**Kick-off memo: needle nose pliers for fine bench work**

Jewellers, opticians and watch repairers ask us for small needle nose pliers to hold tiny parts, shape fine wire and open and close rings. They work one-handed, a few hundred squeezes a day, and expect about five years of service. The pliers lie shut in a tool roll, with nothing to unlatch, and the hand that picks them up must also open them.

Targets:

- Length: no more than 145 mm. Mass: no more than 75 g.
- Reach: at least 20 mm of jaw ahead of the joint. The joint itself, with the pliers shut, must pass through an opening of 14 x 8 mm.
- The shut tips together fit within 3 x 2.5 mm at their ends.
- The tips open at least 12 mm. The hand then spans no more than 90 mm over the outsides of the handles.
- A normal squeeze of 50 N at the middle of the grips gives at least 80 N at the tips.
- A hard squeeze of 150 N at the same place, with the work at the very tips, leaves no lasting bend.
- Play lets the tips shift sideways by no more than 0.1 mm each way.
- The jaws must not mark soft gold or plated frames.
- Handles are comfortable through a working day. No electrical rating is needed.
- Use is indoors, with sweat and some flux about. Users will oil a tool now and then.

We plan on 20,000 a year. This is a mid-priced trade tool: cost matters, but buyers will pay for tips that stay in line.

We are a hand tool maker with machining, sheet metal work, moulding, heat treatment, forging, grinding and polishing in house. Outside suppliers offer castings, springs, turned and cold-formed parts, fasteners and plating.

---

**1. What the hand and the tips ask for**

I put the tips 32 mm ahead of the pivot and the middle of the grip 58 mm behind it.

- Normal squeeze: 50 x 58 / 32 = 91 N at the tips.
- Hard squeeze: 150 x 58 / 32 = 272 N at the tips, and 150 + 272 = 422 N on the pivot.

Jaw length is the main compromise. A 40 mm jaw gives only 50 x 58 / 40 = 73 N, below the 80 N asked. A 27 mm jaw gives 107 N, but with a joint of 8.8 mm radius it leaves 18 mm of reach, not 20. At 32 mm the reach is 23.2 mm.

**2. A joint that keeps the tips in line**

The choice is between a lap joint and a box joint, where one half passes through a slot in the other.

- Lap joint: one broad face and a small rivet head resist tilt. With 0.03 mm of play and a 3.5 mm head, the tips shift 0.03 x 32 / (8.55 + 1.75) = 0.09 mm. That leaves almost nothing for wear.
- Box joint: cheeks of 8.55 mm radius bear on both faces of the tongue. The same play gives 0.03 x 32 / (2 x 8.55) = 0.06 mm.

I take the box joint. The head is 12.4 x 7.2 mm: two 2.1 mm cheeks and a 3 mm slot, with a 2.97 mm tongue.

**3. Getting one half inside the other**

Jaw and neck are both thicker than the slot, so the halves cannot simply slide together. There are three ways round this.

- A handle thin enough to pass a 3 mm slot. A plain neck 3 mm thick and 4.7 mm deep would see 150 x 43 / (3 x 4.7² / 6) = 580 MPa, against 370 MPa for the full neck, and would flex more.
- An open recess with a cover plate. This adds a piece and puts fasteners in a 2.1 mm cheek that carries load.
- A slot opened red hot, passed over the other jaw and pressed shut.

I choose the third. It keeps full necks and a solid box, and costs a skilled hot operation. The slot runs to 8.8 mm ahead of the pivot but the tongue's toe stops at 4.8 mm. The 4 mm between them lets the unpinned halves shift, so that the heel can swing past its stop.

**4. Opening, closing and stops**

A return spring would hold the tool open in the roll or call for a latch. There is none: a finger between the handles opens them. The shut grips leave about 35 mm there at their widest.

The halves open 25°, which gives 2 x 32 x sin 12.5° = 13.9 mm at the tips and about 80 mm over the grips. At 35° the grips would span about 94 mm, over the limit. At 25° a flat on the tongue's heel lies against the rear end of the slot.

Shut, only the jaws meet. The shoulders keep 0.25 mm clear of the cheeks so that they never hold the jaws apart. The gripping faces are smooth, to spare soft work, and each is relieved by 0.2° so that the tips touch first.

**5. Steel where it bends**

Both halves are 42CrMo4, hardened through to about 45 HRC, with a yield near 1300 MPa. Martensitic stainless would resist sweat better, but it hardens more readily as it cools in air, a poor match for a box that is worked hot.

- Tips: each is 1.2 mm deep and 2 mm thick, with a rounded back. The highest stress comes about 3 mm behind the end, where the section modulus is 1.18 mm³: 272 x 3 / 1.18 = 690 MPa.
- Tongue: where it runs into the jaw, 7 mm ahead of the pivot, it is 6.3 mm deep: 272 x 25 / (2.97 x 6.3² / 6) = 346 MPa. Fillets of R3.5 lead into jaw and neck.
- Neck: 4.7 mm deep, 7.2 mm thick, crowned outside. Its modulus is about 17.3 mm³: 150 x 43 / 17.3 = 370 MPa.

**6. The pivot pin**

A screw would have fewer than five M2.5 threads in a 2.1 mm cheek and could work loose. A pin swaged into both cheeks cannot unscrew.

It is 2.5 mm in the cheeks, with 3.5 mm countersunk ends ground flush. Its middle is 2.46 mm, so the tongue turns with 0.04 mm of play while one reamer makes every hole. Shear is 422 / (2 x 4.75) = 44 MPa. The material is 23MnB4, soft enough to head and swage, then hardened with the pair.

**7. Handles the palm can bear**

The steel is about 4 mm wide and 8.1 mm thick through the middle, bowed to the hand. Plasticised PVC of about 70 Shore A covers it, 1.3 mm thick over most of its length, so the palm meets a face 10.7 mm across. Each grip has a closed end and starts 18 mm behind the pivot, where it laps over the end of the neck.

**8. Making 20,000 pairs**

- **Halves:** drop forged. Milling one from plate would start with about 129 x 29 x 8 mm, or 30 cm³, for some 3.5 cm³ of steel. The forging needs draft, which the steel handle has to each side of its parting. The head is then milled, so the seams' inside corners are rounded for the cutter.
- **Slot:** milled straight through from the side, then broached. Its corners are R0.5, against cracks in hot opening and quenching.
- **Tongue:** milled, then both faces ground. Its shoulders have R0.3 at the root.
- **Pin:** cold headed from wire with one head formed; the tail is swaged in place.
- **Grips:** moulded over the primed handles with the pliers held open. The skin is long and thin, so it fills lengthwise from both ends. Moulding keeps a full wall at the mouth, where dipping thins out.

No piece is bought as a catalogue part. Steel bar, pins made to our drawing, PVC compound, primer and oil are bought in.

**9. Order of assembly**

1. Deburr the halves and match each tongue to a slot.
2. Heat the box half, open its slot on a drift and pass it over the tongue half's jaw.
3. Press the cheeks back, swing the halves shut and anneal.
4. Drill and ream all three layers together, then countersink the cheeks.
5. Insert the pin, swage its tail and work the joint free.
6. Harden and temper the pair. Nothing is bent or swaged after this.
7. Grind the head, pin ends, gripping faces and tips together; polish.
8. Prime the handles and mould the grips.
9. Lap and oil the joint. Check the tips against a light and feel for side play.

**10. Check against the brief**

| Target | Verdict |
|---|---|
| Length up to 145 mm | Met: 130 mm |
| Mass up to 75 g | Met: about 60 g (7 cm³ of steel, 55 g; 4 to 5 cm³ of PVC, 5 to 6 g) |
| Reach at least 20 mm | Met: 23.2 mm |
| Shut joint through 14 x 8 mm | Met: 12.4 x 7.2 mm |
| Shut tips within 3 x 2.5 mm | Met: 2.4 x 2 mm |
| Opening at least 12 mm | Met: 13.9 mm |
| Hand span up to 90 mm | Met: about 80 mm |
| At least 80 N from 50 N | Met: 91 N |
| 150 N without lasting bend | Met: 690 MPa at worst, against about 1300 MPa |
| Side shift up to 0.1 mm | Met as drawn: 0.06 mm; each joint to be checked |
| No marks on soft work | To be tested |
| Comfort | To be tested |
| Five years of service | To be tested; stress at 50 N is about 230 MPa, so joint wear is the question |
| Sweat and flux | To be tested; bare steel relies on polish and oil |
| Mid-priced | Not costed |

Trade-offs I accept:

- **Hot opening** is the riskiest step and must be proved before tooling is released.
- **Joint play** depends on easing and lapping by hand, since a closed box cannot be ground inside.
- **The tips** yield first, at a squeeze of about 150 x 1300 / 690 = 280 N.
- **The opening stop** is small: 3.7 mm² at a lever of 2.3 mm. Forcing the handles apart with 100 N at 70 mm puts about 100 x 70 / 2.3 / 3.7 = 820 MPa on it.

design.py (build123d, millimetres) builds the pieces and their assembly, and ends with product, the parts list, where each made piece names the folder of its shop programs. Its other words: bodies: what moves as one, the first standing still; joins: how the copies of a body hold; joints: a tree, each at 0 in the pose drawn; holds_by: the pair that keeps a setting, or hand, or load; stops: copies that meet at the end of a range; order: each copy with the way it comes from, and how far; show: about six seconds of the product at work; set: formed after fitting; yearly: how many are made in a year; spec: the ratings, loads, sizes and flows of such a product; turn: leaves its place by turning.

FILE: design.py
"""Box-joint needle nose pliers. Each half is drawn about the pivot: jaw toward +x on the -y side, handle on the +y side."""
from functools import cache
from math import atan2, copysign, cos, degrees, radians, sin, sqrt

from build123d import *


# Head
HEAD_W, HEAD_T, BEVEL = 12.4, 7.2, 0.9
SEAM_R, SEAM_GAP = 8.8, 0.25
SEAM_CORNER = 1.1  # rounded for the cutter

# Jaws
TIP_X, TIP_W, TIP_T, TIP_R = 32, 1.2, 2, 0.4
SIDE_FLAT_END, TOP_FLAT_END = 11.5, 14
JAW_FULLNESS = 2.5  # 2 is a half ellipse
JAW_RELIEF = 0.2  # degrees, so that the smooth gripping faces meet at the tips first

# Box joint
SLOT_REAR, SLOT_H, HEEL_X = 7.8, 3, 6.5
SLOT_FRONT, TOE_X = 8.8, 4.8  # front ends of slot and tongue, with room between them for threading
SLOT_CORNER, SHOULDER_R = 0.5, 0.3  # inside corners of slot and tongue, rounded against cracks
OPENING = 25  # degrees, at which a land on the tongue's heel lies flat on the slot's rear end
ROOT_R = 3.5  # fillets from the tongue into jaw and neck
ROOT_RELIEF = 0.8  # of the slot's rear end, clear of that fillet
PIN_HOLE, PIN_HEAD = 2.5, 3.5  # countersunk pin, swaged tight in both cheeks and ground flush
SLOT_PLAY, PIN_PLAY = 0.03, 0.04  # of the tongue

# Neck
NECK_ANGLE, NECK_L, NECK_W = 12, 12.5, 4.7
CROWN_R, SCOOP_R, SCOOP_AT = 4, 3.5, 6.2

# Handle and grip
BOW = [(63, -15), (140, 7.5), (56, 46)]  # arcs of the centre line: radius, angle
CORE_OUT = 2.1  # of the centre line from the neck's inner face
# Way behind the neck, width and thickness of the steel, wall of the grip
HANDLE = [(-6, 5.1, 7.8, 1.1), (12, 4.1, 8.1, 1.3), (42, 4, 8.1, 1.3), (85, 3, 6.6, 1.3)]
EDGE_SHARE, INNER_SHARE = 0.26, 0.08  # of the width: radius of the edges, and camber of the inner face
END_L, END_FULLNESS = 3, 1.5
GRIP_START, LIP_R = -18, 0.5  # the mouth keeps a full wall, where a dipped one thins out
SECTION_STEP = 3

# Threading the halves: unpinned, they swing about a point beside the pivot, so that the heel passes its stop
SWING_AT = (0.7, -0.7)

SIDE, TOP = HEAD_W / 2, HEAD_T / 2
TONGUE_T, PIN_D = SLOT_H - SLOT_PLAY, PIN_HOLE - PIN_PLAY
SLOT_L, SLOT_X = SLOT_FRONT + SLOT_REAR, (SLOT_FRONT - SLOT_REAR) / 2
NECK = Pos(-SEAM_R, SEAM_GAP) * Rot(Z=-NECK_ANGLE)  # inner face on y = 0, running toward -x
JAW = Pos(TIP_X, 0) * Rot(Z=JAW_RELIEF)  # gripping face on y = 0, running toward -x
HANDLE_L = sum(radius * radians(abs(angle)) for radius, angle in BOW)
HEIGHT = max(t / 2 + wall for _, _, t, wall in HANDLE)


def on_neck(back, out):
    """The plane across the neck, so far back from the seam and out from the inner face."""
    return Plane(NECK * Pos(-back, out) * Plane.YZ.location)


def on_jaw(x, out=0):
    """A point on the gripping face, or so far off it."""
    return (JAW * Pos(x - TIP_X, out)).position


def superellipse(angle, fullness):
    return [copysign(abs(v) ** (2 / fullness), v) for v in (cos(radians(angle)), sin(radians(angle)))]


def jaw_back(x, angle):
    """A point on the tapering back of the jaws, at an angle round them from +y."""
    y = TIP_W + (SIDE - TIP_W) * (TIP_X - x) / (TIP_X - SIDE_FLAT_END)
    z = TIP_T / 2 + (TOP - TIP_T / 2) * (TIP_X - x) / (TIP_X - TOP_FLAT_END)
    across, up = superellipse(angle, JAW_FULLNESS)
    return Vector(x, y * across, z * up)


def neck_section(lean=0):
    """The end of the neck; as forged, its inner face leans in by so much at top and bottom."""
    flat = NECK_W - CROWN_R + sqrt(CROWN_R ** 2 - TOP ** 2)
    with BuildLine(mode=Mode.PRIVATE) as rim:
        Polyline((flat, TOP), (lean, TOP), (0, 0), (lean, -TOP), (flat, -TOP))
        ThreePointArc((flat, -TOP), (NECK_W, 0), (flat, TOP))
    return on_neck(NECK_L, 0) * Face(rim.wire())


def oval(plane, w, t, wall):
    """A handle section: nearly flat inside, crowned toward the palm."""
    r, inner = EDGE_SHARE * w, INNER_SHARE * w
    centre = Vector(r + inner - w / 2, t / 2 - r)
    a, b = (centre + Vector(side * (r + wall), 0).rotate(Axis.Z, side * 2 * degrees(atan2(camber, centre.Y)))
            for side, camber in ((-1, inner), (1, w - 2 * r - inner)))
    with BuildSketch(plane, mode=Mode.PRIVATE) as section:
        with BuildLine():
            mirror(RadiusArc(a, b, r + wall), Plane.XZ)
            ThreePointArc(b, (w / 2 + wall, 0), (b.X, -b.Y))
            ridge = (-w / 2 - wall, 0)
            if wall:
                ThreePointArc(a, ridge, (a.X, -a.Y))
            else:  # the steel has forging draft to each side of the parting
                Polyline(a, ridge, (a.X, -a.Y))
        make_face()
    return section.sketch.face()


def handle_sections(coated):
    """Sections of the steel handle behind the neck, or of the grip, which laps over the neck."""
    with BuildLine(mode=Mode.PRIVATE) as bow:
        edge = Line(on_neck(0, CORE_OUT).origin, on_neck(NECK_L, CORE_OUT).origin)
        for radius, angle in BOW:
            edge = JernArc(edge @ 1, edge % 1, radius, angle)
        PolarLine(edge @ 1, END_L, direction=edge % 1)
    start, end_l = (HANDLE[0][0], END_L + HANDLE[-1][3]) if coated else (SECTION_STEP, END_L)
    line, shoulder = bow.wire(), HANDLE_L - END_L
    places = [(s, 1) for s in (*range(start, int(shoulder) - 1, SECTION_STEP), shoulder - 1)]
    for angle in range(0, 90, 12):
        size, along = superellipse(angle, END_FULLNESS)
        places.append((shoulder + end_l * along, size))
    sections = []
    for s, size in places:
        a, b = next(rows for rows in zip(HANDLE, HANDLE[1:]) if s < rows[1][0])
        blend = sin(radians(90) * (s - a[0]) / (b[0] - a[0])) ** 2
        w, t, wall = (size * (p + (q - p) * blend) for p, q in zip(a[1:], b[1:]))
        share = (NECK_L + s) / line.length
        plane = Plane(line @ share, (line % share).rotate(Axis.Z, -90), -(line % share))
        sections.append(oval(plane, w, t, wall if coated else 0))
    return sections


def outline(hub, corner, side):
    """Jaw and neck joined to a hub, with rounded inside corners."""
    with BuildSketch(mode=Mode.PRIVATE) as plan:
        add(hub)
        Polygon(on_jaw(0), (0, -side), (TIP_X + 1, -side), on_jaw(TIP_X + 1), align=None)
        Polygon((0, 0), (0, side), (on_neck(SCOOP_AT, NECK_W + SCOOP_R).origin.X, side),
                on_neck(NECK_L, NECK_W + 1).origin, on_neck(NECK_L, 0).origin, on_neck(-SEAM_R / 2, 0).origin, align=None)
        fillet([v for v in plan.vertices() if abs(v.Y) < SIDE / 2 and abs(v.X) < SEAM_R], corner)
    return plan.sketch


def box_outline(corner=SEAM_CORNER, side=SIDE):
    with BuildSketch(mode=Mode.PRIVATE) as cheek:
        Circle(SEAM_R - SEAM_GAP)
        Rectangle(2 * SEAM_R, 2 * side, mode=Mode.INTERSECT)
    return outline(cheek.sketch, corner, side)


def tongue_outline(side=SIDE):
    with BuildSketch(mode=Mode.PRIVATE) as tongue:
        with Locations((-HEEL_X, 0)):
            Rectangle(HEEL_X + TOE_X, 2 * side, align=(Align.MIN, Align.CENTER))
        with Locations(Rot(Z=OPENING) * Pos(-SLOT_REAR, 0)):
            Rectangle(SIDE, HEAD_W, align=(Align.MAX, Align.CENTER), mode=Mode.SUBTRACT)
    return outline(tongue.sketch, ROOT_R, side)


def cheek_room():
    """The recess for a cheek on each side of the tongue."""
    with BuildSketch(mode=Mode.PRIVATE) as room:
        add(Rot(X=180) * box_outline(side=SIDE + SHOULDER_R))
        offset(amount=SEAM_GAP, kind=Kind.INTERSECTION)
        Circle(SEAM_R + SEAM_CORNER + SHOULDER_R, mode=Mode.INTERSECT)
    return room.sketch


def lever(plan):
    """A half before its joint is cut: jaw, hub, neck and handle."""
    with BuildPart(mode=Mode.PRIVATE) as nose:
        for x in (-TIP_X, TIP_X):
            with BuildSketch(Plane.YZ.offset(x)):
                with BuildLine():
                    Spline([tuple(jaw_back(x, angle))[1:] for angle in range(0, 360, 10)], periodic=True)
                make_face()
        loft()
        fillet(nose.edges().sort_by(Axis.X)[-1], TIP_R)
    with BuildPart(mode=Mode.PRIVATE) as half:
        extrude(plan, TOP, both=True)
        chamfer(half.edges().filter_by(Axis.X, tolerance=0.01), BEVEL)
        add(nose.part, mode=Mode.INTERSECT)
        # the neck's crown runs out into the head in a scoop
        scoop = on_neck(SCOOP_AT, NECK_W + SCOOP_R)
        with BuildSketch(scoop, mode=Mode.PRIVATE) as crown:
            Rectangle(SCOOP_R + CROWN_R, TOP + CROWN_R, align=(Align.MAX, Align.CENTER))
            with Locations((-SCOOP_R - CROWN_R, 0)):
                Circle(CROWN_R, mode=Mode.SUBTRACT)
        extrude(crown.sketch, -NECK_L, mode=Mode.SUBTRACT)
        revolve(crown.sketch.face(), Axis(scoop.origin, (0, 0, 1)), 120, mode=Mode.SUBTRACT)
        loft([neck_section(), *handle_sections(coated=False)])
    return half.part


@cache
def make_box_half():
    with BuildPart() as half:
        add(lever(box_outline()))
        # the slot, and its run-outs along the gripping face and the neck
        with BuildSketch(Plane.XZ):
            with Locations((SLOT_X, 0)):
                RectangleRounded(SLOT_L, SLOT_H, SLOT_CORNER)
        extrude(amount=HEAD_W, both=True, mode=Mode.SUBTRACT)
        with BuildSketch():
            with Locations(JAW):
                Rectangle(TIP_X, SIDE, align=(Align.MAX, Align.MIN))
            with Locations((-SEAM_R, ROOT_RELIEF)):
                Rectangle(SEAM_R, SIDE, align=(Align.CENTER, Align.MAX))
        extrude(amount=SLOT_H / 2, both=True, mode=Mode.SUBTRACT)
        with Locations(Pos(Z=TOP), Rot(X=180) * Pos(Z=TOP)):
            CounterSinkHole(PIN_HOLE / 2, PIN_HEAD / 2, TOP, 90)
    return half.part


@cache
def make_tongue_half():
    with BuildPart(mode=Mode.PRIVATE) as recess:
        extrude(cheek_room(), TOP - TONGUE_T / 2, both=True)
        rim = recess.edges().filter_by(Plane.XY).filter_by_position(Axis.Y, -SIDE, SIDE)
        fillet([e for e in rim if e.distance_to((0, 0, 0)) < SEAM_R + SEAM_CORNER], SHOULDER_R)
    with BuildPart() as half:
        add(lever(tongue_outline()))
        with Locations(Pos(Z=TOP), Pos(Z=-TOP)):
            add(recess.part, mode=Mode.SUBTRACT)
        # the heel's land clears the corners of the slot
        land = half.faces().filter_by(Plane.YZ.rotated((0, 0, OPENING)))
        chamfer(land.edges().filter_by(Plane.XY), SLOT_CORNER)
        Hole(PIN_HOLE / 2)
    return half.part


def make_pin():
    sink = (PIN_HEAD - PIN_HOLE) / 2
    with BuildPart() as pin:
        with BuildSketch(Plane.XZ):
            Polygon((0, 0), (PIN_D / 2, 0), (PIN_D / 2, SLOT_H / 2), (PIN_HOLE / 2, SLOT_H / 2), (PIN_HOLE / 2, TOP - sink),
                    (PIN_HEAD / 2, TOP), (0, TOP), align=None)
            mirror(about=Plane.XZ)
        revolve(axis=Axis.Z)
    return pin.part


def grip_body():
    """The outside of a grip."""
    with BuildPart(mode=Mode.PRIVATE) as body:
        loft(handle_sections(coated=True))
        split(bisect_by=Plane.YZ.offset(GRIP_START), keep=Keep.BOTTOM)
        fillet(body.faces().sort_by(Axis.X)[-1].edges(), LIP_R)
    return body.part


def make_grip():
    with BuildPart() as grip:
        add(grip_body())
        add(make_tongue_half(), mode=Mode.SUBTRACT)
    return grip.part


if __name__ == "__main__":
    upright, turned = Location((0, 0, HEIGHT)), Location((0, 0, HEIGHT), (180, 0, 0))
    grip = make_grip()
    assembly = Compound(children=[
        turned * make_box_half(),  # Box half-1
        upright * make_tongue_half(),  # Tongue half-1
        upright * make_pin(),  # Pin-1
        turned * grip,  # Grip-1
        upright * grip,  # Grip-2
    ])

STEEL = "alloy steel 42CrMo4"
PIN_STEEL = "bolt steel 23MnB4"
product = {
    "name": "Box-joint needle nose pliers",
    "yearly": 20000,
    "pieces": {
        # The halves are joined soft, then reamed, riveted, hardened through, ground and polished as a pair.
        "Box half": {"folder": "box_half", "material": STEEL, "finish": "polished steel"},
        "Tongue half": {"folder": "tongue_half", "material": STEEL, "finish": "polished steel"},
        "Pin": {"folder": "pin", "material": PIN_STEEL, "finish": "polished steel", "set": True},
        "Grip": {"folder": "grip", "material": "PVC", "finish": "#a3192e plastic"},
    },
    "bodies": {"box": ["Box half-1", "Pin-1", "Grip-1"], "tongue": ["Tongue half-1", "Grip-2"]},
    "joins": [["Pin-1", "Box half-1", "stake"], ["Grip-1", "Box half-1", "overmould"], ["Grip-2", "Tongue half-1", "overmould"]],
    "joints": [{"name": "open", "type": "hinge", "on": "box", "moves": "tongue", "at": [0, 0, HEIGHT],
                "axis": [0, 0, -1], "range": [0, OPENING], "holds_by": "hand"}],
    "stops": [{"joint": "open", "at": at, "between": ["Tongue half-1", "Box half-1"]} for at in (0, OPENING)],
    # The box, opened red hot on a drift, goes over the other jaw; its cheeks are pressed back and the halves swung shut.
    "order": [{"put": ["Tongue half-1"]},
              {"put": ["Box half-1"], "turn": {"at": [*SWING_AT, HEIGHT], "axis": [0, 0, 1], "angle": 90},
               "path": [[TIP_X + HEAD_W, 0, 0]]},
              {"put": ["Pin-1"], "from": [0, 0, 1], "travel": 2 * HEAD_T},
              # The grips are moulded in place and do not slide on
              {"put": ["Grip-1", "Grip-2"], "from": [-1, 0, 0], "travel": HANDLE_L + NECK_L}],
    "show": [{"move": {"open": angle}, "seconds": 1.5} for angle in (OPENING, 0, OPENING / 2, 0)],
    "spec": {"size": [130, 48, 11], "grams": 60, "loads": [{"joint": "open", "newtons": 150}]},  # a hard squeeze at mid-grip
}
